**Hand-over note after the visit to the limb clinic**

The clinic fits people who have lost the right hand below the elbow. Most can't afford a commercial powered arm, and many give up on a passive one. It wants a printed below-elbow prosthetic arm whose hand opens and closes on the wearer's muscle signals. It expects to fit 40 a year.

**Wearer**
- Stump 190 to 205 mm round, ending 95 mm ahead of the elbow's axis. Larger arms get a scaled copy.
- Upper arm about 200 mm round; 66 mm across the bones of the elbow.
- Patients already train with a bought muscle-sensing armband, worn on the stump just ahead of the elbow. It sends gestures by radio and has its own cells. It weighs 93 g, with eight pods 48 mm long: five 7 mm thick, three side by side 11 mm. The arm must fit over it.

**What it must do**
- Carry a 0.5 kg bag hooked in the fingers, arm hanging or held out.
- Pinch thumb to index: 1 N for as long as the wearer likes, 3 N for a moment.
- Make a fist, and point at a lift button.
- Leave the wearer at least 100° of elbow bend.
- Measure no more than 410 mm from elbow axis to middle fingertip.
- Weigh no more than 700 g, armband included.
- Give two hours of carrying in a day, then charge overnight from a micro-USB phone lead.
- Work in rooms and streets up to 30 °C, with sweat and some drizzle. No washing-up.
- Let the clinic's technician change a motor with a screwdriver.

**Money**
Bought parts and material should stay near €250 an arm, without the armband.

**Us**
We're a small plastics-printing workshop with an assembly bench. Our printers take hard plastics only, nothing rubbery. We can pay for one small, simple mould, not a set.

---

## What a 0.5 kg bag does to the arm

I measure from the elbow axis, with x toward the fingers.

- **Elbow.** With the arm held out level, the bag hangs about 325 mm out. The forearm and hand weigh about 4.5 N, centred near 140 mm. 4.9 × 0.325 + 4.5 × 0.14 = 2.2 N m.
- **Knuckles.** With the arm hanging, the handle lies about 27.5 mm from the knuckles: 4.9 × 27.5 = 135 N mm over four fingers.
- **Pinch.** The index finger is 67 mm long, so 1 N asks 67 N mm of its knuckle and 3 N asks 201 N mm.

## Where the motors go, and how many

| Choice | Options | Decision |
|---|---|---|
| Place of the motors | Palm; upper arm; forearm ahead of the stump | **Forearm.** Upright, a servo with its drum is 40 mm tall, and the palm's hollow is 30 mm deep at most; lying down, three 20 mm drums abreast need 60 mm, all of its greatest width. From the upper arm, a line passing 10 mm off the elbow axis would change by 19 mm over 110°, most of a finger's stroke. |
| Number | One; three; five | **Three:** thumb, index with middle, ring with little. One can't both pinch and point. Five would stall at 5 × 0.7 A × 5 V = 17.5 W, where one cell fused at 3 A gives 11 W. They also cost more. |
| Finger joints | Pins with return springs; elastic links | **Links.** One moulded piece is hinge and return spring at all 14 joints, and needs only the one mould we can afford. |
| Hold on the wearer | Strap on the stump; hinged cuff above the elbow | **Cuff.** A 95 mm stump gives a strap little to hold against a hanging bag. The cuff also carries the cell and the boards. |

The stump's room ends at a bulkhead at x = 100. The servo seat fills 104 to 188, and the wrist pins sit at 200. The middle fingertip comes out at about 372 mm.

## Holding a short stump

The forearm is a lower base and an upper cover. At the armband the base is 40.8 mm in inner radius. The largest stump with a thin pod needs 205/2π + 7 = 39.6 mm, and 40.6 mm at the corners of the pod's 17.6 mm wide top. The three thick pods go on top, where the cover is higher.

Ahead of the armband the stump lies between a foam-lined cradle in the base and a lined saddle in the cover. Empty, the linings stand 60.2 mm apart. The thinnest stump is 190/π = 60.5 mm, so the 25 mm strap clamps the stump and not the armband. The stump lifts the arm by the saddle, centred 78.5 mm from the elbow: 2.2 N m / 78.5 mm = 28 N, about 16 kPa on the foam.

## The elbow: free to bend, stopped at both ends

Each side has a 10 mm hub running in a 10.5 mm bore in the base's ear. A printed pin snaps into the hub's cap, with its head sunk flush on the skin side.

Straight, a heel on each ear stops in a notch of the cuff, bearing about 15 mm from the axis: 2.2 / 0.015 / 2 = 73 N a side. After 110° of bend the cuff lies on two ramps on the base's rim.

## From servo to fingertip

The servos are metal-geared hobby units, 0.10 N m rated and 0.30 N m at stall. A drum of 8.5 mm working radius gives 11.8 N and 35 N of pull, and takes in π × 8.5 = 26.7 mm in half a turn.

Each digit has its own 0.7 mm nylon line, with its own clamp screw on the drum, so lengths are set singly. The line's stretch, 0.3 mm a newton, lets two fingers on one drum settle round an object.

- **Bag.** Each finger servo holds 68 N mm of load and bends two links, about 40 N mm more. The line's lever at a bent knuckle is about 10.5 mm: (68 + 40) / 10.5 × 8.5 = 87 N mm, against 100 rated. A servo a third weaker would be overloaded.
- **Pinch.** The idle middle finger takes about 2.6 N of the pull. On a 9.7 mm lever the index knuckle keeps (11.8 − 2.6) × 9.7 − 15 = 74 N mm at rated torque, after its link. At stall it keeps about 290, since the middle finger then closes further and takes more. The index's middle joint is as close: 9.2 × 5.9 − 15 = 39 N mm, where 1 N asks 37.
- **Thumb.** At its base the line has a 10.5 mm lever: 124 N mm rated, where 1 N at 55 mm asks 55.

The thumb's base hinge is turned 35° about the thumb's length, so that it closes tip on tip with the index.

## Fingers that open by themselves

Each link has a 1.2 mm web, 13 mm wide and free over 3.6 mm. It is moulded bowed 32° backward and pressed straight in its keyholes. It therefore holds the joint open with 6.9 N mm, where a level finger's weight asks 4.6. Pads in the seams, and hoods over the four knuckles, stop the fingers from bending backward.

## Heat, and what each piece is made of

Carrying the bag makes about 2 W in the bay. I estimate the bay at 14 K and a servo's case at 42 K over the room. At 30 °C that is 72 °C on the case, too hot for PLA, so the printed pieces on the servos are ABS. Seventeen slots in the keel, 880 mm² in all, vent the bay from below.

| Pieces | Material | Process | What it asks of the shape |
|---|---|---|---|
| Base, cover, cuff, palm, wrist band | PLA | Filament printing, with supports | No support in the harness duct or the palm's hollow |
| 14 finger and thumb segments | PLA | Filament printing | Each stands on a flat wedge face; keyhole roofs slope |
| Pins, caps, key, lids | PLA | Filament printing, solid | Wrist pins have a flat to lie on |
| Servo seat, 3 winches | ABS | Filament printing | The winch groove's lower flank slopes |
| 14 hinge links | TPU | Injection moulding | One shape for every joint |
| 7 pads | Foam | Cut from sheet | Flat blanks, five of which bend round the limb |
| 2 straps | Fabric webbing | Hot-cut, sewn | Standard 25 and 38 mm widths |
| Main board | FR4 | Etched, soldered, lacquered | Slides on rails in the cuff |

At 40 arms a year, printing needs no tooling and lets each arm be scaled. The links come to 560 a year, all from one small mould.

## One cell, and eight wires past the elbow

A protected 18650 cell, 2,600 mAh, sits in one cuff housing. Charger, switch and main board sit in the other. The cell's lead has a 3 A fuse, and a step-up module makes 5 V.

Eight wires loop under the elbow, then run in a closed duct in the base's wall, where no pod can press on them. They end in a plug on top of the servo seat. The servos' current is measured, so a grip closes to rated torque and then holds its angle. A thermistor between two servos has the grip eased at 60 °C.

The charger is set to 0.5 A to spare the PLA round it: 2.6 / 0.5 = 5.2 h, plus the taper.

## Putting it together, and getting a motor out

1. Lacquer the main board's joints that the controller will cover, solder the controller on, then lacquer the rest, with the sockets, reset button and serial holes masked. Fit the cuff's electronics, close its lids and press the plug into the charging port. Pin the cuff to the base and push the harness through.
2. On the bench, screw the servos to their seat and a winch to each servo, then screw the seat into the base.
3. Brush the gripping faces of segments and palm with liquid rubber and let it dry. Link up the digits, join palm and wrist band with the key, and slide the hand into the base.
4. With the servos at zero, draw each line just taut and clamp it.
5. Lay in the armband, fit the cover and wrist pins, and thread the straps.

To change a motor, open the forearm strap, press back the wrist pins' latches through their release holes and lift the cover. Free the lines, pull one plug, undo four screws and lift out the seat. Its own plug, its winch's screw and two more then free the servo.

## Check against the brief

Two changes named below are still missing from the model: elbow straps and servo fins. Both hold up its release.

| Target | Verdict |
|---|---|
| Stump and armband | Fits 190 to 205 mm on paper, with only 0.2 mm beside the pods' corners at 205; to be tested on the wearer, and the base widened if they press |
| Upper arm 200 mm, elbow 66 mm | Met: 198 mm round inside the soft lining, 69 mm between the cuff's arms |
| 0.5 kg hooked | Fingers: 0.087 of 0.10 N m before friction; to be tested. Elbow: missed for a swinging bag, since the cuff's eyes need steel straps. Hanging, arm and bag pull with about 11 N, which the fabric straps hold by friction: to be tried on a sweaty arm, and a shoulder strap added if they slip |
| Pinch 1 N / 3 N | 74 for 67 N mm, 290 for 201, before friction; to be tested. 1 N isn't shown: at the index's middle joint, with 39 for 37 N mm, friction may take only 4%. The lines' friction has to be worked out, and a stronger servo fitted if it takes more |
| Fist and pointing | Met: a finger reaches the palm after 24 mm of line at most, and a drum takes in 26.7 mm; but the index points only with the middle finger |
| Elbow bend 100° | Met, 110° |
| Length 410 mm | Met, 372 mm |
| Mass 700 g | Estimates run from 530 g by groups to about 600 g by pieces; to be weighed with the steel straps and fins, which come on top |
| Two hours of carrying | Two servos take 2 × 0.23 A × 5 V = 2.3 W; 9.6 Wh × 0.85 / 2.3 W = 3.5 h before idle draw. Missed on a 30 °C day, when the thermistor may ease the grip sooner and let the bag go: the two finger servos need clip-on aluminium fins, which a new motor can take over, and a carrying trial at 30 °C has to size them |
| Overnight charge, micro-USB | Met, 5.2 h plus the taper |
| 30 °C, sweat, drizzle | Vents face down, and charger and main board are lacquered, but the housings and the servo bay aren't sealed and the charging port opens upward. A bought rubber plug sits in the port's socket, and its 9.6 × 5 mm flange covers the whole 8.2 × 3.4 mm opening; one of 13 × 6.5 mm would stay open by 1.7 mm at each end; to be tested, and lids and switch slot sealed if water gets in. The bay's 44 °C is below PLA's softening at 55 to 60 °C, but the black base and cuff may reach that in the sun: to be measured, and a lighter colour or ABS chosen if they do |
| Motor change | Met with a screwdriver |
| €250 | Not costed, so bought parts and material must be priced before release; three hobby servos, stock modules and a single mould serve it |

Trade-offs I accept, except those that name a change or a test, which stay open:

- In bare PLA fingers a smooth cup held by friction alone may weigh only about 0.26 kg for long. A full mug weighs more and can scald, so the gripping faces of fingers, thumb and palm are brushed with two coats of liquid rubber; glued sheet would take 15 small blanks. The hold must still be tested with a full mug, and until then the hand carries no hot drink.
- A sideways share of the bag twists a knuckle by about 11°.
- Once a link has relaxed by a quarter, it holds a level finger open with little to spare: 5.1 against 4.6 N mm, without the line's drag. A trial with aged links, printed in TPU by an outside shop, has to settle the bow before the mould is cut.
- As a strut, a link bears an estimated 36 N of tendon, and a stalled servo pulls 35 N. That is too close for an estimate: a moulded link must be loaded until it buckles, and the servos' current capped if it falls short.
- The cuff's elbow eyes are loaded across their printed layers, at an estimated 14 to 16 MPa. They need a load test first. Printed PLA bears only about twice that, too little for a swinging bag, so a steel strap let into each arm must carry the pull past the eye into the housing; its section and its anchorage there have to be worked out.

design.py (build123d, millimetres) builds the pieces and their assembly, and ends with product, the parts list, where each made piece names the folder of its shop programs. Its other words: bodies: what moves as one, the first standing still; joins: how the copies of a body hold; joints: a tree, each at 0 in the pose drawn; holds_by: the pair that keeps a setting, or hand, or load; stops: copies that meet at the end of a range; couples: gears, screws, belts and cables; cables: drawn only; order: each copy with the way it comes from, and how far; show: about six seconds of the product at work; stands: false if it is held, hung or bolted down; flexes: a piece that bends as the hinge; in_place: wound, tied or threaded where it sits; yearly: how many are made in a year; spec: the ratings, loads, sizes and flows of such a product; drives: what moves each axis; tools: tool points with their payload. Part 1 of 3:

FILE: design.py
import math
from bisect import bisect
from itertools import accumulate

from build123d import *


# MyPo 2.0, a right below-elbow myoelectric arm. The forearm's frame: origin on the elbow axis, x toward the
# fingers, z toward the thumb, the back of the hand toward -y. The arm lies on its base and little finger.
ELBOW_HEIGHT, ARM_RISE = 40, 4
FIT, SLIDE = 0.2, 0.4  # play of a printed push fit, and of a sliding one
LEAD_IN = 0.4

# Elbow
ELBOW_BENT, ELBOW_SWING = 18, 110
HUB_D, HUB_PLAY = 10, 0.5  # each cap's hub is the journal: it runs in the ear and is seated right through the arm
ARM_IN, ARM_OUT, ARM_R = 34.5, 39.1, 10.5  # the cuff's arms lie inside the base's ears
EAR_IN, EAR_OUT, EAR_R = 39.5, 44.2, 10
SHOULDER, SHOULDER_BREAK = 12, 1.5  # the cuff's face behind each ear
HEEL_R, HEEL_AT = 17, (25, 42)  # straight, each ear's heel stops in a notch of that face, on a flank that points at the axis: its reach, and its corners in degrees below the arm
HEEL_FILLET, HEEL_ROOM = 2, 0.8  # at the flank's root, and beyond its tip
LAND, LAND_Y, LAND_RAMP = (15, 22), (40.45, 42.45), (16, 40)  # a ramp on each rim that the bent cuff lies on: from the axis, across, and x of its crest and foot
ELBOW_HEAD = (14.5, 2)  # length and thickness; it is sunk flush on the side of the skin
ELBOW_CAP_D, CAP_T, CAP_LIP = 18, 3, 1.4
TANG, TANG_T, PRONG_GAP, PRONG_ROOT = 5.8, 4.2, 3.4, 0.5
BARB, BARB_LAND, BARB_PLAY = 0.45, 0.3, 0.3

# Forearm. Rows: x, half width, bottom, top, fullness (2 is an ellipse) above and below, height of the widest line
WRIST_X, PALM_X = 200, 211
BASE_WALL, COVER_WALL, RIM_Z = 2.2, 2, 9.5
SOCKET_R, SOCKET_Z = 43, 3
WRIST = (19, -28, 24.5, (2.3, 3.2), 0)
BASE_ROWS = [(-14, SOCKET_R, SOCKET_Z - SOCKET_R, SOCKET_Z + SOCKET_R, (2, 2), SOCKET_Z), (64, SOCKET_R, SOCKET_Z - SOCKET_R, SOCKET_Z + SOCKET_R, (2, 2), SOCKET_Z),
             (85, 40, -37, 42, (2, 2), 3), (110, 35.5, -33, 38, (2.1, 2.1), 2), (135, 31, -31, 34, (2.2, 2.3), 1), (160, 26, -29, 29, (2.2, 2.7), 0),
             (176, 22, -28, 26, (2.3, 3), 0), (188, *WRIST), (PALM_X + 2, *WRIST)]
COVER_ROWS = [(8, 48, -60, 53, (2.1, 6), 2), (35, 47.5, -60, 51, (2.1, 6), 2), (64, 46, -60, 48, (2, 6), 2), (85, 42.7, -60, 44.7, (2, 6), 2), (110, 38.2, -60, 40.5, (2.1, 6), 2),
              (135, 33.7, -60, 36, (2.2, 6), 1), (160, 28.7, -60, 31.5, (2.2, 6), 0), (176, 24.7, -60, 29, (2.3, 6), 0), (188, 21.4, -60, 27.2, (2.3, 6), 0), (PALM_X + 2, 21.4, -60, 27, (2.3, 6), 0)]
HEEL = [(-HEEL_R * math.cos(math.radians(a)), -HEEL_R * math.sin(math.radians(a))) for a in HEEL_AT]
BASE_BACK = [(0, 14), (28, 12), (42, 4), (58, -7), (70, -11.5), (80, -13)]  # degrees from the bottom, and x of the rear edge
COVER_BACK = [(37, 56), (36, 44), (31, 33), (21, 25), (13, 16), (12.5, 6), (18, -2), (32, -4.5)]  # the rear edge from the side
COVER_EDGE_Z, COVER_FRONT_X, COVER_EAR_R = -8, 193, 10.6
PAD_T = 3
ELBOW_PAD, ELBOW_PAD_END, ELBOW_PAD_AT = [(0, -3.5), (10, 4), (19, 10)], 12, 57  # degrees from its middle and x of its rear edge; its front edge; degrees from the bottom
# The armband's pods lie on the bare shell, so this size takes a stump of 190 to 205 mm round; each arm is scaled for its wearer
CRADLE_X, CRADLE_R = 62, 34.6  # ahead of the armband a lined cradle bears the stump
BULKHEAD_X, BULKHEAD_T = 100, 2  # a padded wall shuts the stump's room off from the drive; it ends 2 short of the cover, which the strap can so draw down
BASE_PAD = [(0, CRADLE_X), (98, CRADLE_X)]
# The stump lifts the arm by a lined saddle in the cover: 2.2 N m is 28 N there, 16 kPa. Empty, the linings stand 60.2 apart, less than the thinnest stump,
# so the strap clamps the stump, and the cover stays off the pods
SADDLE_Z, SADDLE_END, SADDLE_ARC = 0, 95, 120
SADDLE_WALL, SADDLE_RIB, SADDLE_RIBS = 1.8, 1.2, 5  # it is a thin shell on ribs, between which the bay's warm air leaves
COVER_PAD = [(0, CRADLE_X), (SADDLE_ARC / 2 - 2, CRADLE_X)]
LOOM_ANGLE, LOOM_ARC = 58, 17.5  # the harness's way along the base: degrees from the bottom, and degrees wide
DUCT_X, DUCT_R, DUCT_RAMP = (22, CRADLE_X), (41.8, 43.4), 10  # past the armband it runs in a closed duct in the wall, so that no pod can bear on it however the band is turned
SWELL_R, SWELL_CREST, SWELL_FADE = 20, 45.2, (8, 3)  # the wall swells outward over the duct
LOOM_GROOVE, LOOM_ROOF = [(72, 39.8), (95, 36.1), (BULKHEAD_X, 35.8), (106, 34)], 33  # x and radius of its groove under the lining, and of its hole in the bulkhead
LOOM_LOOP = [(-14, 69, 48), (-10, 54, 47), (-9, 40, 45.5), (-2, 32, 45.5), (5, 40, 45.5), (8, 50, 45.5)]  # its slack for the elbow's swing: x, degrees from the bottom, radius
BAY_VENTS, BAY_VENT, BAY_VENT_PITCH = [(119, 7), (145, 7), (173, 3)], (22, 2.4), 5  # slots in the keel under the servos, 880 mm2 in all: x and number
KEEPER_W, KEEPER_ROOM, KEEPER_WALL, KEEPER_ROOT = 10, 2, 1.6, 3  # a loop under the base that keeps the strap; where the keel rises, its front leg reaches up into the cradle
ARM_ROOM = [(0, 0), (-20, 0), (-20, -15.5), (-4, -9.5)]  # between the ears, for the cuff's arms

# Wrist
BAND_X, BAND_BORE = 190, (12.8, -21.5, 21, (2.3, 3), 0)  # the bore takes the palm's spigot
BAND_STEP = 1.1  # behind its windows the band's crown is lower
KEY_W, KEY_Z, KEY_SUNK, KEY_PLAY, WINDOW_TOP_Y = 5.2, (15.5, 22), 0.8, 0.3, 8
WRIST_PIN_D, WRIST_PIN_FLAT, WRIST_HEAD_D, WRIST_CAP_D, WRIST_CAP_Y = 8.3, 3, 10, 18, 21.6
WRIST_SHANK = 13.6  # through cap, cover, base, band and the palm's spigot
LATCH_IN, LATCH_OUT, LATCH_TOP, LATCH_ROOM, LATCH_ROOT, LATCH_NOSE = 2, 3.4, 1.5, 1, 0.5, 1.7  # the tongue that keeps each pin in
RELEASE_D, RELEASE_AT = 2.5, 4.4  # a hole under each barb, and its distance from the pin's axis

# Hand, from the palm's rear face. The palm's skin is drawn over a cage of hoops, wrist to knuckles;
# each runs from the little finger's edge over the palm, the thumb's ball and the back
HAND_DROP, HAND_ROLL = 12, 5
PALM_CAGE = [
    [(0, 10, -28), (0, 17, -22), (0, 19, -12), (0, 19, -1), (0, 19, 9), (0, 15, 18), (0, 11, 22), (0, 9, 23), (0, 4, 25), (0, -3, 25), (0, -9, 23), (0, -15, 18), (0, -19, 9), (0, -20, -2), (0, -19, -13), (0, -18, -21), (0, -11, -28), (0, 0, -28)],
    [(10, 11, -30), (10, 20, -26), (11, 18, -14), (11, 18, -3), (12, 20, 4), (15, 22, 10), (19, 23, 15), (19, 22, 20), (16, 13, 23), (12, 3, 24), (8, -7, 24), (6, -16, 20), (5, -20, 11), (5, -20, -2), (5, -20, -15), (4, -20, -26), (7, -12, -30), (9, 0, -32)],
    [(21, 10, -33), (22, 20, -27), (22, 17, -15), (21, 16, -4), (23, 21, 1), (27, 31, 5), (34, 37, 11), (35, 33, 19), (30, 22, 25), (23, 8, 23), (16, -6, 24), (12, -16, 21), (11, -20, 12), (11, -21, -1), (11, -20, -16), (12, -20, -28), (16, -13, -33), (18, -1, -36)],
    [(31, 10, -37), (33, 19, -30), (32, 16, -16), (30, 13, -4), (32, 21, 1), (37, 37, 1), (44, 49, 8), (49, 43, 20), (42, 28, 27), (32, 11, 23), (23, -5, 24), (19, -16, 22), (17, -21, 13), (18, -22, -1), (19, -22, -16), (21, -21, -30), (24, -14, -36), (27, -3, -39)],
    [(41, 8, -41), (43, 18, -32), (41, 14, -17), (38, 11, -3), (40, 19, 1), (46, 37, -3), (53, 48, 4), (58, 44, 20), (51, 29, 26), (39, 12, 22), (30, -4, 24), (26, -17, 22), (24, -21, 13), (26, -23, -1), (28, -23, -16), (30, -22, -31), (32, -16, -40), (36, -5, -44)],
    [(49, 4, -44), (50, 13, -34), (48, 13, -19), (45, 10, -4), (45, 16, 1), (51, 30, -5), (59, 38, 2), (63, 37, 17), (52, 27, 21), (41, 11, 21), (37, -5, 24), (34, -18, 22), (33, -21, 13), (35, -23, -1), (37, -23, -16), (40, -24, -31), (42, -18, -42), (46, -7, -48)],
    [(57, 0, -48), (57, 8, -38), (55, 11, -23), (51, 10, -8), (50, 13, 0), (53, 20, -1), (60, 25, 3), (61, 26, 13), (49, 21, 16), (45, 7, 21), (45, -6, 25), (43, -18, 22), (43, -20, 13), (45, -22, 0), (48, -23, -15), (51, -25, -30), (55, -19, -44), (56, -10, -52)],
    [(67, -2, -51), (65, 6, -43), (62, 9, -28), (59, 10, -13), (55, 11, -2), (55, 13, 3), (57, 15, 6), (57, 16, 11), (52, 12, 16), (53, 3, 21), (53, -7, 24), (54, -18, 21), (55, -20, 12), (57, -22, 0), (60, -23, -15), (64, -24, -30), (68, -19, -43), (68, -13, -53)],
    [(76, -5, -54), (74, 4, -48), (71, 7, -34), (67, 9, -18), (64, 10, -6), (61, 10, 3), (60, 10, 7), (59, 10, 12), (61, 13, 21), (62, 3, 22), (64, -8, 22), (66, -18, 20), (67, -19, 12), (69, -21, 0), (72, -22, -15), (76, -21, -30), (80, -22, -44), (79, -17, -54)],
    [(86, -7, -56), (83, 2, -52), (81, 6, -39), (78, 8, -24), (75, 9, -10), (72, 10, 0), (70, 9, 7), (69, 8, 13), (72, 9, 21), (75, 1, 22), (77, -9, 21), (79, -17, 20), (79, -17, 11), (81, -20, -1), (83, -20, -15), (86, -19, -31), (88, -22, -45), (88, -18, -55)],
    [(95, -9, -58), (94, -1, -54), (92, 4, -44), (91, 6, -29), (89, 7, -15), (87, 9, -3), (85, 9, 6), (85, 7, 13), (87, 4, 18), (89, -2, 20), (90, -9, 19), (91, -14, 17), (91, -14, 9), (92, -17, -2), (94, -19, -16), (95, -19, -32), (96, -20, -46), (96, -17, -55)],
    [(104, -10, -59), (104, -3, -56), (104, 1, -47), (104, 3, -34), (104, 4, -20), (104, 5, -7), (104, 6, 4), (104, 5, 11), (104, 0, 15), (104, -4, 16), (104, -8, 15), (104, -11, 13), (104, -13, 7), (104, -15, -3), (104, -16, -17), (104, -18, -33), (104, -18, -46), (104, -16, -56)],
]
PALM_ROOM = [(-21, -9.5, 9.5, -17.5, 13, 3), (-12, -9, 9, -17, 12.5, 3), (0, -9.5, 9.5, -18, 13, 3), (14, -17, 13, -27, 19.5, 3.2), (32, -19.5, 10.5, -37, 20.5, 3.2), (46, -19.5, 7, -41, 19.5, 3.2),
             (58, -15, 0, -33, 18, 3), (69, -7.6, -6.4, -22, 14, 2.8)]  # hollow for the tendons, with a gable that prints without support: x, back, front, bottom, top, fullness
THROAT = {"Index": (-19, -7.5, 6), "Middle": (-19, 3, 5), "Ring": (-19, 3, 2), "Little": (-19, 3, -1), "Thumb": (0, 7.6, 6)}  # the point in the wrist that each tendon's channel aims at
MOUTH, MOUTH_D = (15, 13, 7.5), 5  # a round mouth where the thumb's channel leaves the hollow at a slant
# Digits: the first hinge, the segments' lengths, their bends at rest, the girth at each hinge and at the tip
DIGITS = {"Index": ((92.5, -10, 27.5), (28.5, 21, 17.5), (7, 17, 8), (19, 17.5, 16, 14.5)),
          "Middle": ((93, -11, 8), (29.5, 23, 20.5), (11, 5, 8), (18, 17.5, 16, 15)),
          "Ring": ((87.5, -10, -11), (31, 21, 20), (13, 9, 9), (18, 17, 15.5, 14.5)),
          "Little": ((80, -8, -28.5), (23, 19, 18), (1, 4, 4), (16, 15, 14.5, 14)),
          "Thumb": ((49.5, 37, 12), (30, 25), (0, -4), (23, 19.5, 20))}
THUMB_AIM = (34, 20, -160)  # out from the palm, down, and about its own length
THUMB_TWIST, FINGER_FAN = -35, 1.5  # the thumb's first hinge is turned about its length, and each finger's hinges that much more than the last's: so thumb and index close tip on tip
THUMB_BALL = (20, 18)  # the flat on the thumb's back runs on into its ball: length and half width
WEB_SCOOP = 4  # the round between the thumb and the palm
FINGER_SWINGS, THUMB_SWINGS = (80, 80, 60), (60, 70)
BACK_DEPTH, BACK_FLAT = 7, 0.04  # from a hinge to the back of its digit; the depth of the flat there, as a share of the girth
SEAM, SEAM_LEAN = 0.5, 20  # each seam leans toward the wrist
SEAM_LIP, JAW_TIP = 0.7, 0.4  # seams and the keyholes' jaws end blunt
WEDGE_BEHIND = 1.2  # between two segments the wedge starts behind the link, so that both jaws of the keyhole end in the face that the segment is printed on
STOP_Y, STOP_W, STOP_RAMP, STOP_PLAY = (-3.6, -5.2), 5, 2, 0.05  # a pad in each seam, which the open joint is pressed against; it grows out of a ramp on the printer
TIP_DOME, TIP_POINT = 0.75, 0.36  # as shares of the girth: a tip's rounding, and its point's distance from the back
NAIL_FROM, NAIL_W, NAIL_SHORT, NAIL_DEPTH = 0.42, 0.6, 2, 0.4  # as shares of a tip's length and girth; from its end; depth
# The links are 85 A polyurethane, with a short, wide web: 13 N mm a radian in bending, 133 in twist, and it bears 36 N of tendon as a strut. A finger's share of the payload,
# along the hinges, twists its knuckle 11 degrees. Each link is moulded bowed backward and straightened by its keyholes, so it holds its joint open
# with 6.9 N mm, and 5.1 once it has relaxed by a quarter, where a level finger weighs 4.6 at the knuckle. In a fist the web's skin is strained 29%.
BEAD_D, BEAD_X, WEB_T, LINK_FREE, LINK_BOW = 3, 5.4, 1.2, 3.6, 32  # links and their keyholes
BEAD_PLAY, KEYHOLE_MOUTH_D = 0.1, 3.6  # a link goes in wet with soap, and once home it doesn't spread its keyholes' PLA jaws
LINK_PRESS = 0.2  # a link is drawn as moulded, into what it presses on: its beads into the backs of their holes, and its web into the lips
LINK_W, RING_Z, RING_GRIP, RING_R = 13, 3, 0.8, 0.5  # two rings on each bead snap into grooves, and keep it in its keyhole
BEAD_FLANK = 25  # each bead runs out into the back of the web, so that its keyhole has a sloping roof on the printer, and no hanging lip
KEYHOLE_FLOOR = 1.3  # in a slim joint the link sits off centre, to leave this floor
HOOD_Y, HOOD_BACK, HOOD_GAP = 3.8, 10, 3  # the hood over each knuckle
HOOD_BEARS, HOOD_FALL = (1.8, 8.5), 1.5  # the hood stops on the palm between these distances behind its hinge; further back the floor falls away
FINGER_LEVERS, THUMB_LEVERS = (7.5, 4.3, 4), (10.5, 8)  # from each hinge to the taut tendon: the knuckle, which has the longest arm, gets the longest lever
CHANNEL_D, FAIRLEAD_R = 2, 2.5  # tendon channels, and the radius that the tendon runs over at each mouth
KNOT_HOLLOW, KNOT_BACK, KNOT_FLOOR, KNOT_BAR = (7, 4.5), 7, 1.4, 2.2  # in each tip the tendon is tied round a bar

# Servos and winches
SERVO_L, SERVO_W, SERVO_UP, SERVO_DOWN, SERVO_AXIS = 22.8, 12.2, 6.8, 20.2, 6.1  # the MG92B's case, 31 high without its spline
SERVO_EARS, SERVO_EAR_T, SERVO_HOLES, SERVO_LEAD_Z = 32.3, 2.5, 27.8, -16
COLLAR_D, COLLAR_H, SPLINE_D, SPLINE_H, SPLINE_TEETH = 11.6, 4, 4.8, 3, 21
SPLINE_TOP = SERVO_UP + COLLAR_H + SPLINE_H
SERVO_MID = SERVO_AXIS - SERVO_L / 2
SERVO_SWING, SERVO_RATED, SERVO_STALL, SERVO_STALL_A, SERVO_SPEED = 180, 0.1, 0.3, 0.7, 460
HORN_HUB_D, HORN_L, HORN_W, HORN_T, HORN_TOP, HORN_BOTTOM = 7.2, 16, 3.8, 1.5, 1.2, -2.5  # the servo's cross horn, from the top of the spline
WINCH_R, WINCH_D, WINCH_TOP, GROOVE = 8.5, 20, 6.5, (2.4, 5.1)  # the groove takes two tendons side by side
EYE_D, EYE_R, EYE_AT, CLAMP_R, CLAMP_AT, CLAMP_SEAT = 1.6, 7.9, 30, 5.3, 45, 3.2  # each tendon comes up through an eye of its own, to a screw that clamps it at its set length
FENCE_T, FENCE_ARC = 1.2, 70  # a fence beside each winch keeps a slack tendon in the groove
TENDON_D = 0.7  # nylon fishing line, 270 N: it stretches 0.3 mm a newton, and so is the spring between servo and grip
SEAT_Z, SEAT_T = 6, 6
SERVO_Z = SEAT_Z - SEAT_T - SERVO_EAR_T  # the servos hang under their seat, so that their leads need not pass its windows
SEAT_PLAN = [(104, 29.5), (188, 14)]  # x and half width
GUIDE_BAR, GUIDE_D = (3, 10, 10.5), 2.5  # thickness, half width, height
GUIDES = {"thumb": (5.5, 10.8), "index": (-5.5, 10.8), "ring": (0, 12.6)}  # y and z of the eyes that lead the tendons from their grooves into the wrist
SERVOS = {"thumb": (134, 10.6, 0), "index": (134, -10.6, 0), "ring": (157, 0, 180)}  # the shaft's x and y, and the case's turn
PULLED_BY = {"Thumb": "thumb", "Index": "index", "Middle": "index", "Ring": "ring", "Little": "ring"}  # two fingers a servo, so that each bears half of the payload
WINDS_ON, FIRST_WRAP = {"thumb": 1, "index": -1, "ring": 1}, 15  # the side of its winch that each tendon runs onto, and the least wrap when the hand is open
SEAT_SCREWS = [(x, s * y) for x, y in ((119, 22), (168, 12.5)) for s in (1, -1)]
HEADER_X, PITCH, HEADER_H, PLUG_H, LEAD_SLOT_X = 111, 2.54, 2.5, 14, 123
HEADER_ROWS = {"thumb": PITCH, "ring": 0, "index": -PITCH}  # y of each servo's plug on the header
# The harness, in the order of its plugs' ways: net, colour, and x and y of the pin on the header that the way is wired to; the last goes to the thermistor
HARNESS = [*((name.upper(), "yellow", (PITCH, y)) for name, y in HEADER_ROWS.items()), *((f"{name.upper()}_5V", "red", (0, y)) for name, y in HEADER_ROWS.items()),
           ("GND", "brown", (-PITCH, PITCH)), ("HEAT", "orange", None)]
DRIVE_SOCKET, DRIVE_SOCKET_SUNK, PIN_SLOT = (108.6, 16.5), 3.4, 2.4  # the harness plugs into the seat from above; unplugged, the seat lifts out with its servos
RISER, RISER_ARCH = (114.5, 29.2), 21  # the harness comes up in an open notch of the seat, and arches over to its plug with slack to pull it
THERMISTOR, THERMISTOR_X, THERMISTOR_LEAD_D = (2.4, 4), 134, 0.6  # it sits in the seat's web, between two servos
SMALL_PILOT, SMALL_HOLE, LARGE_PILOT, SEAT_HOLE, PILOT_DEPTH = 1.6, 2.3, 2.3, 3.2, 8.5  # for tapping screws of 2 and 2.9
BOSS_D, SEAT_PILOT, LEAD_SLOT = 7, 5.6, (10, 4.4)

# Armband, bought
ARMBAND_X, POD_L, POD_W, POD_IN, POD_THICK, POD_THIN, POD_TURN, PODS = 13, 48, 20, 29.5, 11, 7, -7, 8
ARMBAND_Z = -0.25

# Cuff, in its own frame: the elbow axis is its origin, and it reaches along -x
CUFF_R, CUFF_Z, CUFF_WALL, CUFF_END, LID_T = ARM_IN, 1, 3, -102.4, 3.2
BOX_OUT, BOX_TOP, BOX_BOTTOM, BOX_BEVEL, BOX_CORNER, BOX_WALL, ROOM_X = 57.5, 5, -26, 7, 2.5, 1.8, -29  # the two housings
BOX_NOSE, NOSE_WAIST, NOSE_BEVEL = -25, (-20, 49), 2
CUFF_SIDE = [(-4, -8), (-14, -12), (-24, -19), (-27, -27), (-27, -42)]  # the front edge from the side
SHELL_SIDE = [(-19, -17), (-28, -21), (-32.5, -28), (-32.5, -42)]
CUFF_PAD = [(0, -33), (30, -33), (42, -30), (52, -25), (62, -18), (72, -14), (88, -14)]
PAD_SLOT = (25, 41)  # degrees from the bottom
PORT, PORT_SIZE = (-92, 41.15), (8.2, 3.4)  # the charging port's x and y, and its opening, which just clears the charger's socket
PORT_PLUG, PORT_TONGUE = (9.6, 5, 1), (6.88, 1.88, 4.5)  # the plug's flange covers the whole opening, and ends short of the strap
SWITCH_AT, SWITCH_BODY, LEVER, SWITCH_TRAVEL = (-91.5, -6), (12.7, 6.9, 8), (4, 3, 4), 4
LID_SCREWS, LID_SPIGOT, LID_SEAT, LID_COUNTERBORE, LID_POST = {1: (32, -21.4), -1: (-48, -19.5)}, 1.6, 1.6, 4.2, (3.6, 4)  # the lids and their screws
VENT, VENT_X, VENT_PITCH = (5, 1.4), -95, 3  # three slots in the housing's underside, by the charger, where rain doesn't fall
CHARGER_RIB, SWITCH_FRAME, CELL_RIB = (5, 3.6), (1.5, 2.5), 6  # seats inside the housings
CROSSING, CROSSING_W, CROSSING_Z = -97.6, 3.6, -17.5  # the cell's leads cross under the pad
SLOT_H, SLOT_LIP_Y = 2.1, 22.3  # the strap's slots in the shell, and where their sharp lips are cut back
HOOP_T, HOOP_ARC = 2.8, 110  # a rib under the shell on each side of the slots bears the strap's pull
LOOM_MOUTH, LOOM_EXIT, LOOM_D = (ROOM_X, 51, -1.5), (-19, 48, -10.5), 5.6  # the harness's hole through the housing's nose
SERVICE_LOOP = (-56, 54, -7.5, 6)  # x, y, z and radius of the slack that lets the main board come out

# Electronics
CELL_D, CELL_L, CELL_PAD_D, CELL_PAD_T, CELL_PAD_FITTED = 18.4, 68, 12, 3, 2.1  # a protected 18650
CELL_SOCKET, CELL_PLUG, CELL_PLUG_IN, CELL_SOCKET_AT = (16, 6.6, 4), (13, 5.2, 2.6), 7, (-66, -40.6)  # JST RCY; it lies under the cell, and comes out with it
FUSE_D, FUSE_L, FUSE_X = 3, 9, -82  # an axial fuse in its sleeve, in the cell's own plus lead
HAIRPIN_R = 4.5  # the leads' slack lets cell, charger and switch come out of their housings while they are wired
WIRE_D, CORE_D, SUPPLY_D, BUNDLE_D = 1.2, 1.1, 1.5, 4.2  # the harness is 24 AWG, and the leads on the cell's side 22 AWG
SLEEVE_L, TIE_X, TIE, TIE_HEAD = 6, 106, (2.5, 1), (5, 4.7, 3.6)  # the harness is anchored on both sides of the elbow
BOARD, BOARD_CORNER, BOARD_AT, RAIL = (53, 26, 1.6), 1, (-56, 44.5, -10.4), 1.4
CHARGER, CHARGER_Y, CHARGER_TOP = (17, 25, 1.2), 38.6, 2.9
USB_SOCKET, USB_PROUD = (7.5, 5.6, 2.7), 1  # USB 2.0 Micro-B: its mouth lies so near the housing's top that a plug's 10.6 x 8.5 moulding stays outside
CHARGER_PADS_Z = CHARGER_TOP - CHARGER[1] + 3
CONTROLLER, CONTROLLER_X, CONTROLLER_ROWS, CONTROLLER_PINS = (33, 18, 0.8), -9.5, 6 * PITCH, 12
RADIO, RADIO_X = (13.5, 18.5, 0.8), 19
BOOST, BOOST_X, BOOST_PINS_X = (15, 15, 1), 0, -6
XH_PITCH, XH_H, XH_DEPTH, XH_BACK = 2.5, 6.1, 11.5, 2.3  # JST XH, side entry
XH_TOP_T, XH_TOP_H, XH_PIN = 5.75, 7, 3.4  # JST XH, top entry
SERVO_SOCKET, SUPPLY_SOCKET = (10.4, 0), (-12, 0)
PIN_HOLE = 1

# Straps
STRAP_T, STRAP_PLAY = 1.5, 1.5
FOREARM_STRAP_W, CUFF_STRAP_W, FOREARM_STRAP_X, CUFF_STRAP_X = 25, 38, 68, -68  # standard webbing
BAR_D, BAR_PITCH, NOSE_PITCH, BUCKLE_L, BUCKLE_RAIL = 3.2, 6.5, 5.6, 24, 3.5
FOREARM_BUCKLE, CUFF_BUCKLE = (-50.8, 10.7, -7), (-61, 4, -26)  # the middle bar's y and z, and the lean
FOREARM_TAIL, CUFF_TAIL, SEWN_PAST = (32, 55), (73, -9), 14

LOW = (Align.CENTER, Align.CENTER, Align.MIN)
HIGH = (Align.CENTER, Align.CENTER, Align.MAX)
SIDES = (1, -1)


def between(rows, x):
    """The row at x, on curves that pass through the given rows and never overshoot them."""
    rates = [[(v - u) / (b[0] - a[0]) for u, v in zip(a, b)] for a, b in zip(rows, rows[1:])]
    slopes = [rates[0], *([2 * p * q / (p + q) if p * q > 0 else 0 for p, q in zip(a, b)] for a, b in zip(rates, rates[1:])), rates[-1]]
    k = min(max(bisect([r[0] for r in rows], x) - 1, 0), len(rows) - 2)
    h = rows[k + 1][0] - rows[k][0]
    t = (x - rows[k][0]) / h
    return [(1 + 2 * t) * (1 - t) ** 2 * a + t * (1 - t) ** 2 * h * p + t * t * (3 - 2 * t) * b + t * t * (t - 1) * h * q for a, b, p, q in zip(rows[k], rows[k + 1], slopes[k], slopes[k + 1])]


def steps(start, end, count):
    return [start + (end - start) * k / count for k in range(count + 1)]


def evenly(points, count):
    """Points at even steps along a line of points."""
    run = [0, *accumulate((b - a).length for a, b in zip(points, points[1:]))]
    spots = [(bisect(run, s) - 1, s) for s in steps(0, run[-1], count)[1:-1]]
    return [points[0], *(points[i] + (points[i + 1] - points[i]) * ((s - run[i]) / (run[i + 1] - run[i])) for i, s in spots), points[-1]]


def section(x, y0, y1, z0, z1, above, below, mid):
    """A full oval across X, y0 to y1 wide at height mid, z0 to z1 high."""
    y, half, edges = (y0 + y1) / 2, (y1 - y0) / 2, []
    for high, power in ((z1 - mid, above), (z0 - mid, below)):
        fine = [Vector(x, y + half * math.copysign(abs(math.cos(t)) ** (2 / power), math.cos(t)), mid + high * round(math.sin(t), 12) ** (2 / power)) for t in steps(0, math.pi, 120)]
        points = evenly(fine, 12)
        step = math.copysign((points[1] - points[0]).length, high)
        edges.append(Edge.make_spline(points, [Vector(0, 0, step), Vector(0, 0, -step)], parameters=list(range(13)), scale=False))
    return Wire(edges)


def oval(x, size, wall=0):
    half, z0, z1, fullness, mid = size
    return section(x, wall - half, half - wall, z0 + wall, z1 - wall, *fullness, mid)


def forearm_row(rows, x, wall=0):
    """Half width, bottom, top, fullness and widest line of a forearm shell at x, wall inside its skin."""
    flat = [(*r[:4], *r[4], r[5]) for r in rows]
    (_, half, z0, z1, above, below, mid), ahead = between(flat, x), between(flat, x + 1)
    return half - wall * math.hypot(1, ahead[1] - half), z0 + wall * math.hypot(1, ahead[2] - z0), z1 - wall * math.hypot(1, ahead[3] - z1), (above, below), mid


def forearm_body(rows, wall=0):
    past = 1 if wall else 0
    return Solid.make_loft([oval(x, forearm_row(rows, min(max(x, rows[0][0]), rows[-1][0] - 1), wall)) for x in steps(rows[0][0] - past, rows[-1][0] + past, 40)])


def round_body(rows, count, tip=0):
    """A loft through rows (x, y0, y1, z0, z1, fullness); tip: the length of a dome on its end."""
    laid = [between(rows, x) for x in steps(rows[0][0], rows[-1][0], count)]
    x, y0, y1, z0, z1, n = rows[-1]
    for turn in (18, 36, 52, 66, 80) if tip else ():
        f, y = math.cos(math.radians(turn)), y0 + (y1 - y0) * TIP_POINT
        laid.append((x + tip * math.sin(math.radians(turn)), y + (y0 - y) * f, y + (y1 - y) * f, z0 * f, z1 * f, n))
    return Solid.make_loft([section(x, y0, y1, z0, z1, n, n, (z0 + z1) / 2) for x, y0, y1, z0, z1, n in laid])


def rod(start, end, diameter):
    return Solid.make_cylinder(diameter / 2, (end - start).length, Plane(start, z_dir=end - start))


def point(place, x=0, y=0, z=0):
    return (place * Pos(x, y, z)).position


def way(place, x=0, y=0, z=0):
    return (point(place, x, y, z) - point(place)).normalized()


def round_the_arm(x, angle, radius, centre):
    """A point at an angle from the bottom of a shell, toward +y."""
    return Vector(x, radius * math.sin(math.radians(angle)), centre - radius * math.cos(math.radians(angle)))


def along_the_limb(angle, centre):
    """The plane through a shell's axis at that angle: x along the limb, y the radius."""
    return Plane((0, 0, centre), x_dir=(1, 0, 0), z_dir=round_the_arm(0, angle + 90, 1, 0))


def outward(side, x, y):
    """The place of a pin or cap on either side, with its z pointing out."""
    return Pos(x, side * y, 0) * Rot(-90 * side, 0, 0)


# ---------------------------------------------------------------- Digits

HAND = Rot(0, HAND_DROP, 0) * Rot(-HAND_ROLL, 0, 0)


def digit_sizes(digit):
    """The swing of each hinge, and the tendon's distance from it."""
    return (THUMB_SWINGS, THUMB_LEVERS) if digit == "Thumb" else (FINGER_SWINGS, FINGER_LEVERS)


def link_entry(digit, k):
    """The side from which a link is pushed in: from the thumb's edge of the hand; into the palm, all but the index's go from the other edge."""
    return (-1 if digit == "Thumb" else 1) * (-1 if k == 0 and digit != "Index" else 1)


def link_shift(digit, k):
    return link_entry(digit, k) * max(LINK_W / 2 + KEYHOLE_FLOOR - DIGITS[digit][3][k] / 2, 0)


def back_depth(girth):
    return min(BACK_DEPTH, 0.42 * girth)


def wedge(digit, k):
    """How far behind its hinge a wedge starts, the slope of its faces, which meet at their edges when the joint is shut, and the slope of its seam.
    At an end joint the seam lies in line with the tip's wedge face, so that the tip has one flat face to be printed on."""
    swings, girth = digit_sizes(digit)[0], DIGITS[digit][3][k]
    behind, depth = WEDGE_BEHIND if k else 0, girth - back_depth(girth)
    slope = math.tan(math.radians(swings[k] / 2)) * depth / (depth + behind)
    return behind, slope, slope if k == len(swings) - 1 else math.tan(math.radians(SEAM_LEAN))


def segment_places(digit):
    """Each segment's place on the palm: the origin on its hinge, x along it, y toward the grip."""
    root, lengths, bends, _ = DIGITS[digit]
    out, down, roll = THUMB_AIM
    place = Pos(root) * Rot(0, 0, out) * Rot(0, down, 0) * Rot(roll, 0, 0) if digit == "Thumb" else HAND * Pos(root) * Rot(FINGER_FAN * (list(DIGITS).index(digit) - 3), 0, 0)
    places = []
    for length, bend in zip(lengths, bends):
        places.append(place * Rot(0, 0, bend))
        place = places[-1] * Pos(length, 0, 0)
    return places


def segment_hinges(digit, k):
    """The places of the hinges at a segment's root and far end, in its own frame."""
    _, lengths, bends, girths = DIGITS[digit]
    middle = Pos(0, girths[k] / 2 - back_depth(girths[k]), 0)
    twist = middle * Rot(THUMB_TWIST if (digit, k) == ("Thumb", 0) else 0, 0, 0) * middle.inverse()
    return twist * Rot(0, 0, -bends[k] / 2), Pos(lengths[k], 0, 0) * Rot(0, 0, (*bends, 0)[k + 1] / 2)


def hinge_places(digit):
    return [place * segment_hinges(digit, k)[0] for k, place in enumerate(segment_places(digit))]


def bead_outline(side, grow=0):
    r, half, a = (BEAD_D + grow) / 2, (WEB_T + grow) / 2, math.radians(BEAD_FLANK)
    with BuildSketch() as outline:
        Circle(r)
        Polygon(*[(0, 0), (-side * (r - half * math.cos(a)) / math.sin(a), -half), (-side * r * math.sin(a), -r * math.cos(a))][::side], align=None)
    return outline.sketch


def keyhole(digit, k, reach=16):
    """The link's seat: open to one side with a lead-in, with a floor to stop on, grooves for the rings, and round lips for the web to roll onto."""
    entry, half, free, (behind, slope, _) = link_entry(digit, k), WEB_T / 2, LINK_FREE / 2, wedge(digit, k)
    lip = free / math.tan(math.radians(max(FINGER_SWINGS) / 2)) - half
    x, y, shift = free - lip * math.sin(math.radians(60)), half + lip / 2, link_shift(digit, k)
    with BuildPart() as tool:
        with BuildSketch(Plane.XY.offset(shift - entry * LINK_W / 2)):
            with BuildLine():
                Polyline((-free, half), (-BEAD_X, half), (-BEAD_X, -half), (BEAD_X, -half), (BEAD_X, half), (free, half))
                TangentArc((free, half), (x, y), tangent=(-1, 0))
                TangentArc((-free, half), (-x, y), tangent=(1, 0))
                Line((x, y), (-x, y))
            make_face()
            for side in SIDES:
                add(Pos(side * BEAD_X, 0) * bead_outline(side))
            if behind:
                Rectangle(SEAM + 2 * (half + JAW_TIP + behind) * slope, WEB_T + JAW_TIP, align=(Align.CENTER, Align.MIN))
        extrude(amount=entry * (LINK_W / 2 + reach), dir=(0, 0, 1))
        with Locations(*[(x * BEAD_X, 0, shift + z * RING_Z) for x in SIDES for z in SIDES]):
            Torus((BEAD_D + RING_GRIP) / 2 - RING_R, RING_R + FIT / 2)
        with Locations(*[Pos(side * BEAD_X, 0, shift + entry * (LINK_W / 2 + FIT)) * Rot(90 - 90 * entry, 0, 0) for side in SIDES]):
            Cone((BEAD_D - FIT) / 2, KEYHOLE_MOUTH_D / 2, LEAD_IN, align=LOW)
            with Locations((0, 0, LEAD_IN)):
                Cylinder(KEYHOLE_MOUTH_D / 2, reach - LINK_W / 2, align=LOW)
    return tool.part


def hinge_gap(digit, k, side, z0=-16, z1=16, depth=22, scoop=0, stop=False):
    """All that lies beyond a hinge's face: a seam on the back, and half the wedge that lets it close. side: 1 for the farther piece."""
    behind, slope, lean = wedge(digit, k)
    edge = (side * (SEAM / 2 + (depth + behind) * slope), depth)
    lip = back_depth(DIGITS[digit][3][k]) - SEAM_LIP if behind else 15
    with BuildPart() as tool:
        with BuildSketch(Plane.XY.offset(z0)) as gap:
            with BuildLine():
                Polyline(*[(side * SEAM / 2 + (behind - lip) * lean, y) for y in (-16, -lip)], (side * SEAM / 2, -behind), edge, (-side * 45, depth), (-side * 45, -16), close=True)
            make_face()
            if scoop:
                fillet(gap.vertices().sort_by_distance(edge)[0], scoop)
        extrude(amount=z1 - z0, dir=(0, 0, 1))
        if stop:
            with BuildSketch():
                Polygon(*[((y + behind) * lean - SEAM, y) for y in (STOP_Y[0] + STOP_RAMP, STOP_Y[1])], *[((y + behind) * lean + SEAM / 2 - STOP_PLAY, y) for y in STOP_Y[::-1]], align=None)
            extrude(amount=STOP_W / 2, both=True, mode=Mode.SUBTRACT)
    return tool.part


def hood(girth, gap=0):
    """The round hood that covers a knuckle on the back of the hand; with a gap, its recess in the palm."""
    near, far = HOOD_BEARS
    with BuildPart() as tool:
        with BuildSketch(Plane.XZ.offset(0 if gap else HOOD_Y)):
            with Locations((-HOOD_BACK - gap, 0)):
                RectangleRounded(30, girth + (1.2 if gap else -2.8), girth / 2 - 2, align=(Align.MIN, Align.CENTER))
        extrude(amount=15)
        if gap:
            with BuildSketch():  # the keyhole's back jaw
                Polygon((-far, STOP_PLAY - HOOD_Y), (-near, STOP_PLAY - HOOD_Y), (-near, 1), (-HOOD_BACK - 2 * gap, 1), (-HOOD_BACK - 2 * gap, HOOD_FALL - HOOD_Y), align=None)
            extrude(amount=girth, both=True, mode=Mode.SUBTRACT)
    return tool.part


def fairlead(digit, k, side, radius=0, turn=0):
    """About a hinge: the centre of the round that the tendon runs over at a channel's mouth, or a point that far from it, turned toward the hinge."""
    behind, slope, _ = wedge(digit, k)
    y = digit_sizes(digit)[1][k] + TENDON_D / 2 + FAIRLEAD_R
    return Vector(side * ((y + behind) * slope - radius * math.sin(math.radians(turn))), y - radius * math.cos(math.radians(turn)), 0)


def channel(start, end, before=None, after=None):
    """A straight bore that curves toward the grip at its mouths, out to the points before and after it."""
    with BuildPart() as tool:
        with BuildLine() as path:
            Line(start, end)
            if before:
                TangentArc(start, before, tangent=start - end)
            if after:
                TangentArc(end, after, tangent=end - start)
        with BuildSketch(path.wire() ^ 0):
            Circle(CHANNEL_D / 2)
        sweep(path=path.wire())
    return tool.part


def mouth_end(digit, k, side):
    return fairlead(digit, k, side, FAIRLEAD_R + CHANNEL_D / 2, digit_sizes(digit)[0][k] / 2 + 35)


def segment_foot(digit, k):
    """The wedge face that a segment is printed on, with z into the segment: a tip's is at its root, the others' at their far end."""
    root, far = segment_hinges(digit, k)
    hinge, n, side = (root, k, 1) if k + 1 == len(DIGITS[digit][1]) else (far, k + 1, -1)
    behind, slope, _ = wedge(digit, n)
    return hinge * Location(Plane((side * SEAM / 2, -behind, 0), x_dir=(0, 0, 1), z_dir=(side, -slope, 0)))


def tendon_in_segment(digit, k, radius):
    """The ends of the straight between a segment's fairleads, at that radius from them; in a tip it ends at the knot's hollow."""
    (root, far), lengths = segment_hinges(digit, k), DIGITS[digit][1]
    first = point(root, *fairlead(digit, k, 1))
    second = point(far, *fairlead(digit, k + 1, -1)) if k + 1 < len(lengths) else Vector(lengths[k] - KNOT_BACK - KNOT_BAR, fairlead(digit, k, 1).Y + 0.4)
    return [end + (second - first).cross(way(hinge, 0, 0, 1)).normalized() * radius for end, hinge in ((first, root), (second, far))]


def segment(digit, k):
    """Standing on its foot."""
    _, lengths, _, girths = DIGITS[digit]
    levers = digit_sizes(digit)[1]
    length, last, (root, far) = lengths[k], k == len(lengths) - 1, segment_hinges(digit, k)
    tip = girths[-1] * TIP_DOME if last else 0

    def row(x, girth, waist=0):
        back = back_depth(girth)
        return (x, waist - back - BACK_FLAT * girth, girth - back, waist - girth / 2, girth / 2 - waist, 2.4)

    mean = (girths[k] + girths[k + 1]) / 2
    rows = [row(-HOOD_BACK - 1 if k == 0 else -5, girths[k]), row(2, girths[k])]
    rows += [row(length - tip, girths[-1])] if last else [row(length / 2, mean, 0.4), row(length - 2, girths[k + 1]), row(length + 3, girths[k + 1])]
    fall = back_depth(girths[k]) - back_depth(girths[k + 1])
    skin = round_body(rows, 5 if last else 9, tip).split(Plane((0, -back_depth(girths[k]), 0), z_dir=(-fall, length, 0)))  # the flat on its back
    root_gap = hinge_gap(digit, k, 1)
    if k == 0 and digit != "Thumb":
        root_gap -= hood(girths[0])
    if last:
        with BuildPart() as nail:
            with BuildSketch(Plane.XZ):
                with Locations((NAIL_FROM * length, 0)):
                    RectangleRounded((1 - NAIL_FROM) * length - NAIL_SHORT, NAIL_W * girths[-1], 0.22 * girths[-1], align=(Align.MIN, Align.CENTER))
            extrude(amount=BACK_DEPTH + 1)
            add(Pos(-NAIL_DEPTH / 2, NAIL_DEPTH, 0) * skin, mode=Mode.SUBTRACT)
        with BuildPart() as knot:
            with BuildSketch(Plane.XZ.offset(KNOT_FLOOR - levers[k])):
                with Locations((length - KNOT_BACK, 0)):
                    SlotOverall(*KNOT_HOLLOW)
            extrude(amount=-girths[-1])
    with BuildPart() as piece, Locations(segment_foot(digit, k).inverse()):
        add(skin)
        with Locations(root):
            add(root_gap, mode=Mode.SUBTRACT)
            add(keyhole(digit, k), mode=Mode.SUBTRACT)
        if last:
            add(nail.part, mode=Mode.SUBTRACT)
            add(knot.part, mode=Mode.SUBTRACT)
        else:
            with Locations(far):
                add(hinge_gap(digit, k + 1, -1, stop=True), mode=Mode.SUBTRACT)
                add(keyhole(digit, k + 1), mode=Mode.SUBTRACT)
        add(channel(*tendon_in_segment(digit, k, FAIRLEAD_R + CHANNEL_D / 2), point(root, *mouth_end(digit, k, 1)), None if last else point(far, *mouth_end(digit, k + 1, -1))), mode=Mode.SUBTRACT)
        if last:
            with Locations((length - KNOT_BACK + 0.5, levers[k] + KNOT_BAR / 2, 0)):
                Cylinder(KNOT_BAR / 2, KNOT_HOLLOW[1] + 1)
    return piece.part


def make_index_proximal():
    return segment("Index", 0)


def make_index_medial():
    return segment("Index", 1)


def make_index_tip():
    return segment("Index", 2)


def make_middle_proximal():
    return segment("Middle", 0)


def make_middle_medial():
    return segment("Middle", 1)


def make_middle_tip():
    return segment("Middle", 2)


def make_ring_proximal():
    return segment("Ring", 0)


def make_ring_medial():
    return segment("Ring", 1)


def make_ring_tip():
    return segment("Ring", 2)


def make_little_proximal():
    return segment("Little", 0)


def make_little_medial():
    return segment("Little", 1)


def make_little_tip():
    return segment("Little", 2)


def make_thumb_proximal():
    return segment("Thumb", 0)


def make_thumb_tip():
    return segment("Thumb", 1)


def make_hinge_link():
    """As moulded, with its bow: the keyholes' lips press the web straight."""
    half, bow = WEB_T / 2, math.radians(LINK_BOW)
    span = LINK_FREE / bow * math.sin(bow / 2) + (BEAD_X - LINK_FREE / 2) * math.cos(bow / 2)
    with BuildPart() as link:
        with BuildSketch() as outline:
            crest = [(-span, 0), (0, span * math.tan(bow / 2)), (span, 0)]
            Polygon(*[(x, y + side * half / math.cos(bow / 2)) for side in (-1, 1) for x, y in crest[::-side]], align=None)
            for side in SIDES:
                fillet(outline.vertices().sort_by_distance((0, crest[1][1] + side * half))[0], LINK_FREE / bow + side * half)
                add(Pos(side * span, 0) * Rot(0, 0, -side * LINK_BOW / 2) * bead_outline(side, -BEAD_PLAY))
        extrude(amount=LINK_W / 2, both=True)
        chamfer(link.edges().filter_by(Plane.XY), 0.3)
        with Locations(*[(x * span, 0, z * RING_Z) for x in SIDES for z in SIDES]):
            Torus((BEAD_D + RING_GRIP) / 2 - RING_R, RING_R)
    return link.part


# ---------------------------------------------------------------- Palm and wrist

def smoothed(cage, count):
    """Points on the smooth curve that a row of cage points pulls on; it runs from the second to the last but one."""
    points = []
    for t in steps(0, len(cage) - 3, count):
        k = min(int(t), len(cage) - 4)
        u = t - k
        shares = ((1 - u) ** 3, 3 * u ** 3 - 6 * u * u + 4, -3 * u ** 3 + 3 * u * u + 3 * u + 1, u ** 3)
        points.append(sum((p * (share / 6) for p, share in zip(cage[k:k + 4], shares)), Vector()))
    return points


def palm_skin():
    hoops = [smoothed([Vector(p) for p in hoop + hoop[:3]], 3 * len(hoop)) for hoop in PALM_CAGE]
    lines = [smoothed([line[0] * 2 - line[1], *line, line[-1] * 2 - line[-2]], 3 * (len(line) - 1)) for line in zip(*hoops)]
    skin = Face.make_surface_from_array_of_points(lines, tol=0.05, min_deg=3)
    ends = [Face(Wire([edge])) for edge in skin.edges() if edge.is_closed]
    return Solid(Shell([skin, *ends])).fix()


def tendon_in_palm(digit):
    """The ends of a tendon's straight channel: in the palm's hollow, and at the fairlead of the digit's first hinge."""
    return Vector(THROAT[digit]), point(hinge_places(digit)[0], *fairlead(digit, 0, -1, FAIRLEAD_R + CHANNEL_D / 2))


WRIST_PINS = [outward(side, WRIST_X, WRIST_CAP_Y + CAP_LIP) * Rot(0, 0, 90 - 90 * side) for side in SIDES]


def wrist_pin_seat():
    """A pin's hole in the spigot, with a ledge for its tongue to catch behind."""
    with BuildPart() as tool:
        with BuildSketch():
            Circle((WRIST_PIN_D + SLIDE) / 2)
            with Locations((LATCH_OUT + FIT / 2, 0)):
                Rectangle(2, WRIST_PIN_D, align=(Align.MIN, Align.CENTER), mode=Mode.SUBTRACT)
        extrude(amount=-WRIST_SHANK)
        with Locations((0, 0, -WRIST_SHANK)):
            Cylinder(WRIST_HEAD_D / 2, 3, align=HIGH)
    return tool.part


def release_holes():
    """Up through base, band and spigot: a 2 mm screwdriver presses a wrist pin's tongue back."""
    with BuildPart() as tool:
        with Locations(*[point(place, RELEASE_AT, 0, -WRIST_SHANK - (RELEASE_D + FIT) / 2) for place in WRIST_PINS]):
            Cylinder(RELEASE_D / 2, 40, align=HIGH)
    return tool.part

def make_palm():
    lanes = [root[2] for root, *_ in list(DIGITS.values())[:4]]
    with BuildPart() as palm:
        add(palm_skin())
        extrude(Face(oval(0, BAND_BORE, FIT)), amount=PALM_X - BAND_X - 2, dir=(-1, 0, 0))  # the spigot that sits in the wrist band
        chamfer(palm.faces().filter_by(Plane.YZ).sort_by(Axis.X)[0].edges(), 0.8)
        add(round_body(PALM_ROOM, 16), mode=Mode.SUBTRACT)
        with Locations(MOUTH):
            Sphere(MOUTH_D / 2, mode=Mode.SUBTRACT)
        with BuildSketch(Plane.XZ):  # the key bears on its groove's rear wall; the front wall slopes, to be printed without support
            rear, top = WRIST_X - PALM_X - KEY_W / 2, BAND_BORE[2]
            Polygon((rear, KEY_Z[0]), (rear + KEY_W, KEY_Z[0]), (rear + KEY_W + top - KEY_Z[0], top), (rear, top), align=None)
        extrude(amount=BAND_BORE[0], both=True, mode=Mode.SUBTRACT)
        with Locations(*[Pos(-PALM_X, 0, 0) * place for place in WRIST_PINS]):
            add(wrist_pin_seat(), mode=Mode.SUBTRACT)
        add(Pos(-PALM_X, 0, 0) * release_holes(), mode=Mode.SUBTRACT)
        with Locations(segment_places("Thumb")[0] * Pos(0, -BACK_DEPTH, 0)):
            Box(THUMB_BALL[0], BACK_DEPTH, 2 * THUMB_BALL[1], align=(Align.MAX, Align.MAX, Align.CENTER), mode=Mode.SUBTRACT)
        for digit, (root, _, _, girths) in DIGITS.items():
            half = girths[0] / 2 + 0.8
            with Locations(hinge_places(digit)[0]):
                if digit == "Thumb":
                    add(hinge_gap(digit, 0, -1, -half - 5, half + 5, girths[0], WEB_SCOOP, stop=True), mode=Mode.SUBTRACT)
                else:
                    add(hinge_gap(digit, 0, -1, -half - 12 * (root[2] == min(lanes)), half + 12 * (root[2] == max(lanes)), 24), mode=Mode.SUBTRACT)
                    add(hood(girths[0], HOOD_GAP), mode=Mode.SUBTRACT)
                add(keyhole(digit, 0, 22), mode=Mode.SUBTRACT)
            start, mouth = tendon_in_palm(digit)
            add(channel(start + (mouth - start) * 0.02, mouth, after=point(hinge_places(digit)[0], *mouth_end(digit, 0, -1))), mode=Mode.SUBTRACT)
    return palm.part


def wrist_pin_holes(keyed=True):
    """The flat keeps the pins from turning."""
    with BuildPart() as tool:
        with BuildSketch(Plane.XZ):
            with Locations((WRIST_X, 0)):
                Circle((WRIST_PIN_D + FIT) / 2)
            if keyed:
                with Locations((WRIST_X, WRIST_PIN_FLAT + FIT / 2)):
                    Rectangle(WRIST_PIN_D, 2, align=(Align.CENTER, Align.MIN), mode=Mode.SUBTRACT)
        extrude(amount=30, both=True)
    return tool.part


def make_wrist_band():
    length = PALM_X - BAND_X
    with BuildPart() as band:
        extrude(Face(oval(BAND_X, WRIST)), amount=length, dir=(1, 0, 0))
        split(bisect_by=Plane.XY.offset(RIM_Z + 0.1))
        extrude(Face(oval(BAND_X, WRIST, BASE_WALL + FIT)), amount=length, dir=(1, 0, 0))  # lies in the base
        extrude(Face(oval(BAND_X, BAND_BORE)), amount=length, dir=(1, 0, 0), mode=Mode.SUBTRACT)
        chamfer(band.faces().sort_by(Axis.X)[-1].inner_wires()[0].edges(), 0.6)
        with Locations((WRIST_X, 0, KEY_Z[0])):
            Box(KEY_W, 50, KEY_Z[1] - KEY_Z[0], align=LOW, mode=Mode.SUBTRACT)
            with Locations(*[(0, side * (WINDOW_TOP_Y + 5), 0) for side in SIDES]):
                Box(KEY_W, 10, 10, align=LOW, mode=Mode.SUBTRACT)
        with Locations((WRIST_X - KEY_W / 2, 0, WRIST[2] - BAND_STEP)):
            Box(length, 50, 2 * BAND_STEP, align=(Align.MAX, Align.CENTER, Align.MIN), mode=Mode.SUBTRACT)
        add(wrist_pin_holes(), mode=Mode.SUBTRACT)
        add(release_holes(), mode=Mode.SUBTRACT)
    return band.part


def make_wrist_key():
    with BuildPart() as key:
        extrude(Face(oval(0, WRIST, KEY_SUNK)), amount=(KEY_W - KEY_PLAY) / 2, dir=(1, 0, 0), both=True)
        with Locations((0, 0, sum(KEY_Z) / 2)):
            Box(2 * KEY_W, 50, KEY_Z[1] - KEY_Z[0] - KEY_PLAY, mode=Mode.INTERSECT)
        chamfer(key.edges().filter_by(GeomType.BSPLINE), 0.3)
    return key.part


def make_wrist_pin():
    """From the underside of its head. The solid shank carries the hand; the tongue's square barb catches by 0.65 inside the spigot."""
    r, barb, slot = WRIST_PIN_D / 2, WRIST_SHANK + BARB_PLAY + BARB_LAND, LATCH_IN - LATCH_ROOM
    with BuildPart() as pin:
        Cylinder(WRIST_HEAD_D / 2, CAP_T - CAP_LIP, align=LOW)
        chamfer(pin.edges().sort_by(Axis.Z)[-1], LEAD_IN)
        Cylinder(r, barb, align=HIGH)
        with Locations((0, 0, -barb)):
            Cone(r - 0.9, r, LATCH_NOSE, align=HIGH)
        with BuildSketch(Plane.XY.offset(-LATCH_ROOT)):  # the slot round the tongue; its roof slopes, to be printed without support
            Polygon((slot, -r), (LATCH_IN, -r), (LATCH_IN, LATCH_TOP), (r + 1, LATCH_TOP), (r + 1, LATCH_TOP + r + 1 - slot), (slot, LATCH_TOP), align=None)
        extrude(amount=-barb - LATCH_NOSE, mode=Mode.SUBTRACT)
        with Locations((LATCH_OUT, 0, -LATCH_ROOT)):
            Box(r, 2 * r, WRIST_SHANK + BARB_PLAY - LATCH_ROOT, align=(Align.MIN, Align.CENTER, Align.MAX), mode=Mode.SUBTRACT)
        split(bisect_by=Plane.XZ.offset(WRIST_PIN_FLAT), keep=Keep.BOTTOM)  # the flat that it is printed on
    return pin.part


def make_wrist_cap():
    with BuildPart() as cap:
        Cylinder(WRIST_CAP_D / 2, CAP_T, align=LOW)
        fillet(cap.edges().sort_by(Axis.Z)[-1], 1)
        with Locations((0, 0, CAP_T)):
            CounterBoreHole((WRIST_PIN_D + FIT) / 2, WRIST_HEAD_D / 2 + FIT, CAP_T - CAP_LIP)
    return cap.part


# ---------------------------------------------------------------- Forearm

def on_base_wall(x, angle, lift):
    """A point on the inside of the base, lift above it."""
    half, z0, _, (_, n), mid = forearm_row(BASE_ROWS, x, BASE_WALL)
    a = math.radians(angle)
    return round_the_arm(x, angle, (abs(math.sin(a) / half) ** n + abs(math.cos(a) / (mid - z0)) ** n) ** (-1 / n) - lift, mid)


def curved_sheet(edge, end, radius, centre, thickness=PAD_T):
    """A sheet that lies round the limb, from its shaped edge to a straight end."""
    hoops = [[round_the_arm(x, a, r, centre) for x, r in ((start, radius), (end, radius), (end, radius - thickness), (start, radius - thickness))]
             for a in steps(-edge[-1][0], edge[-1][0], 48) for start in [between(edge, abs(a))[1]]]
    return Solid.make_loft([Wire.make_polygon(hoop) for hoop in hoops])


def sector(outline, angle, arc, centre):
    """An outline of x and radius, turned through an arc round a shell's axis; its middle lies at that angle from the bottom."""
    with BuildPart() as tool:
        with BuildSketch(along_the_limb(angle - arc / 2, centre)):
            Polygon(*outline, align=None)
        revolve(axis=Axis((0, 0, centre), (1, 0, 0)), revolution_arc=arc)
    return tool.part


SWELL_AXIS = round_the_arm(0, LOOM_ANGLE, SWELL_CREST - SWELL_R, SOCKET_Z)
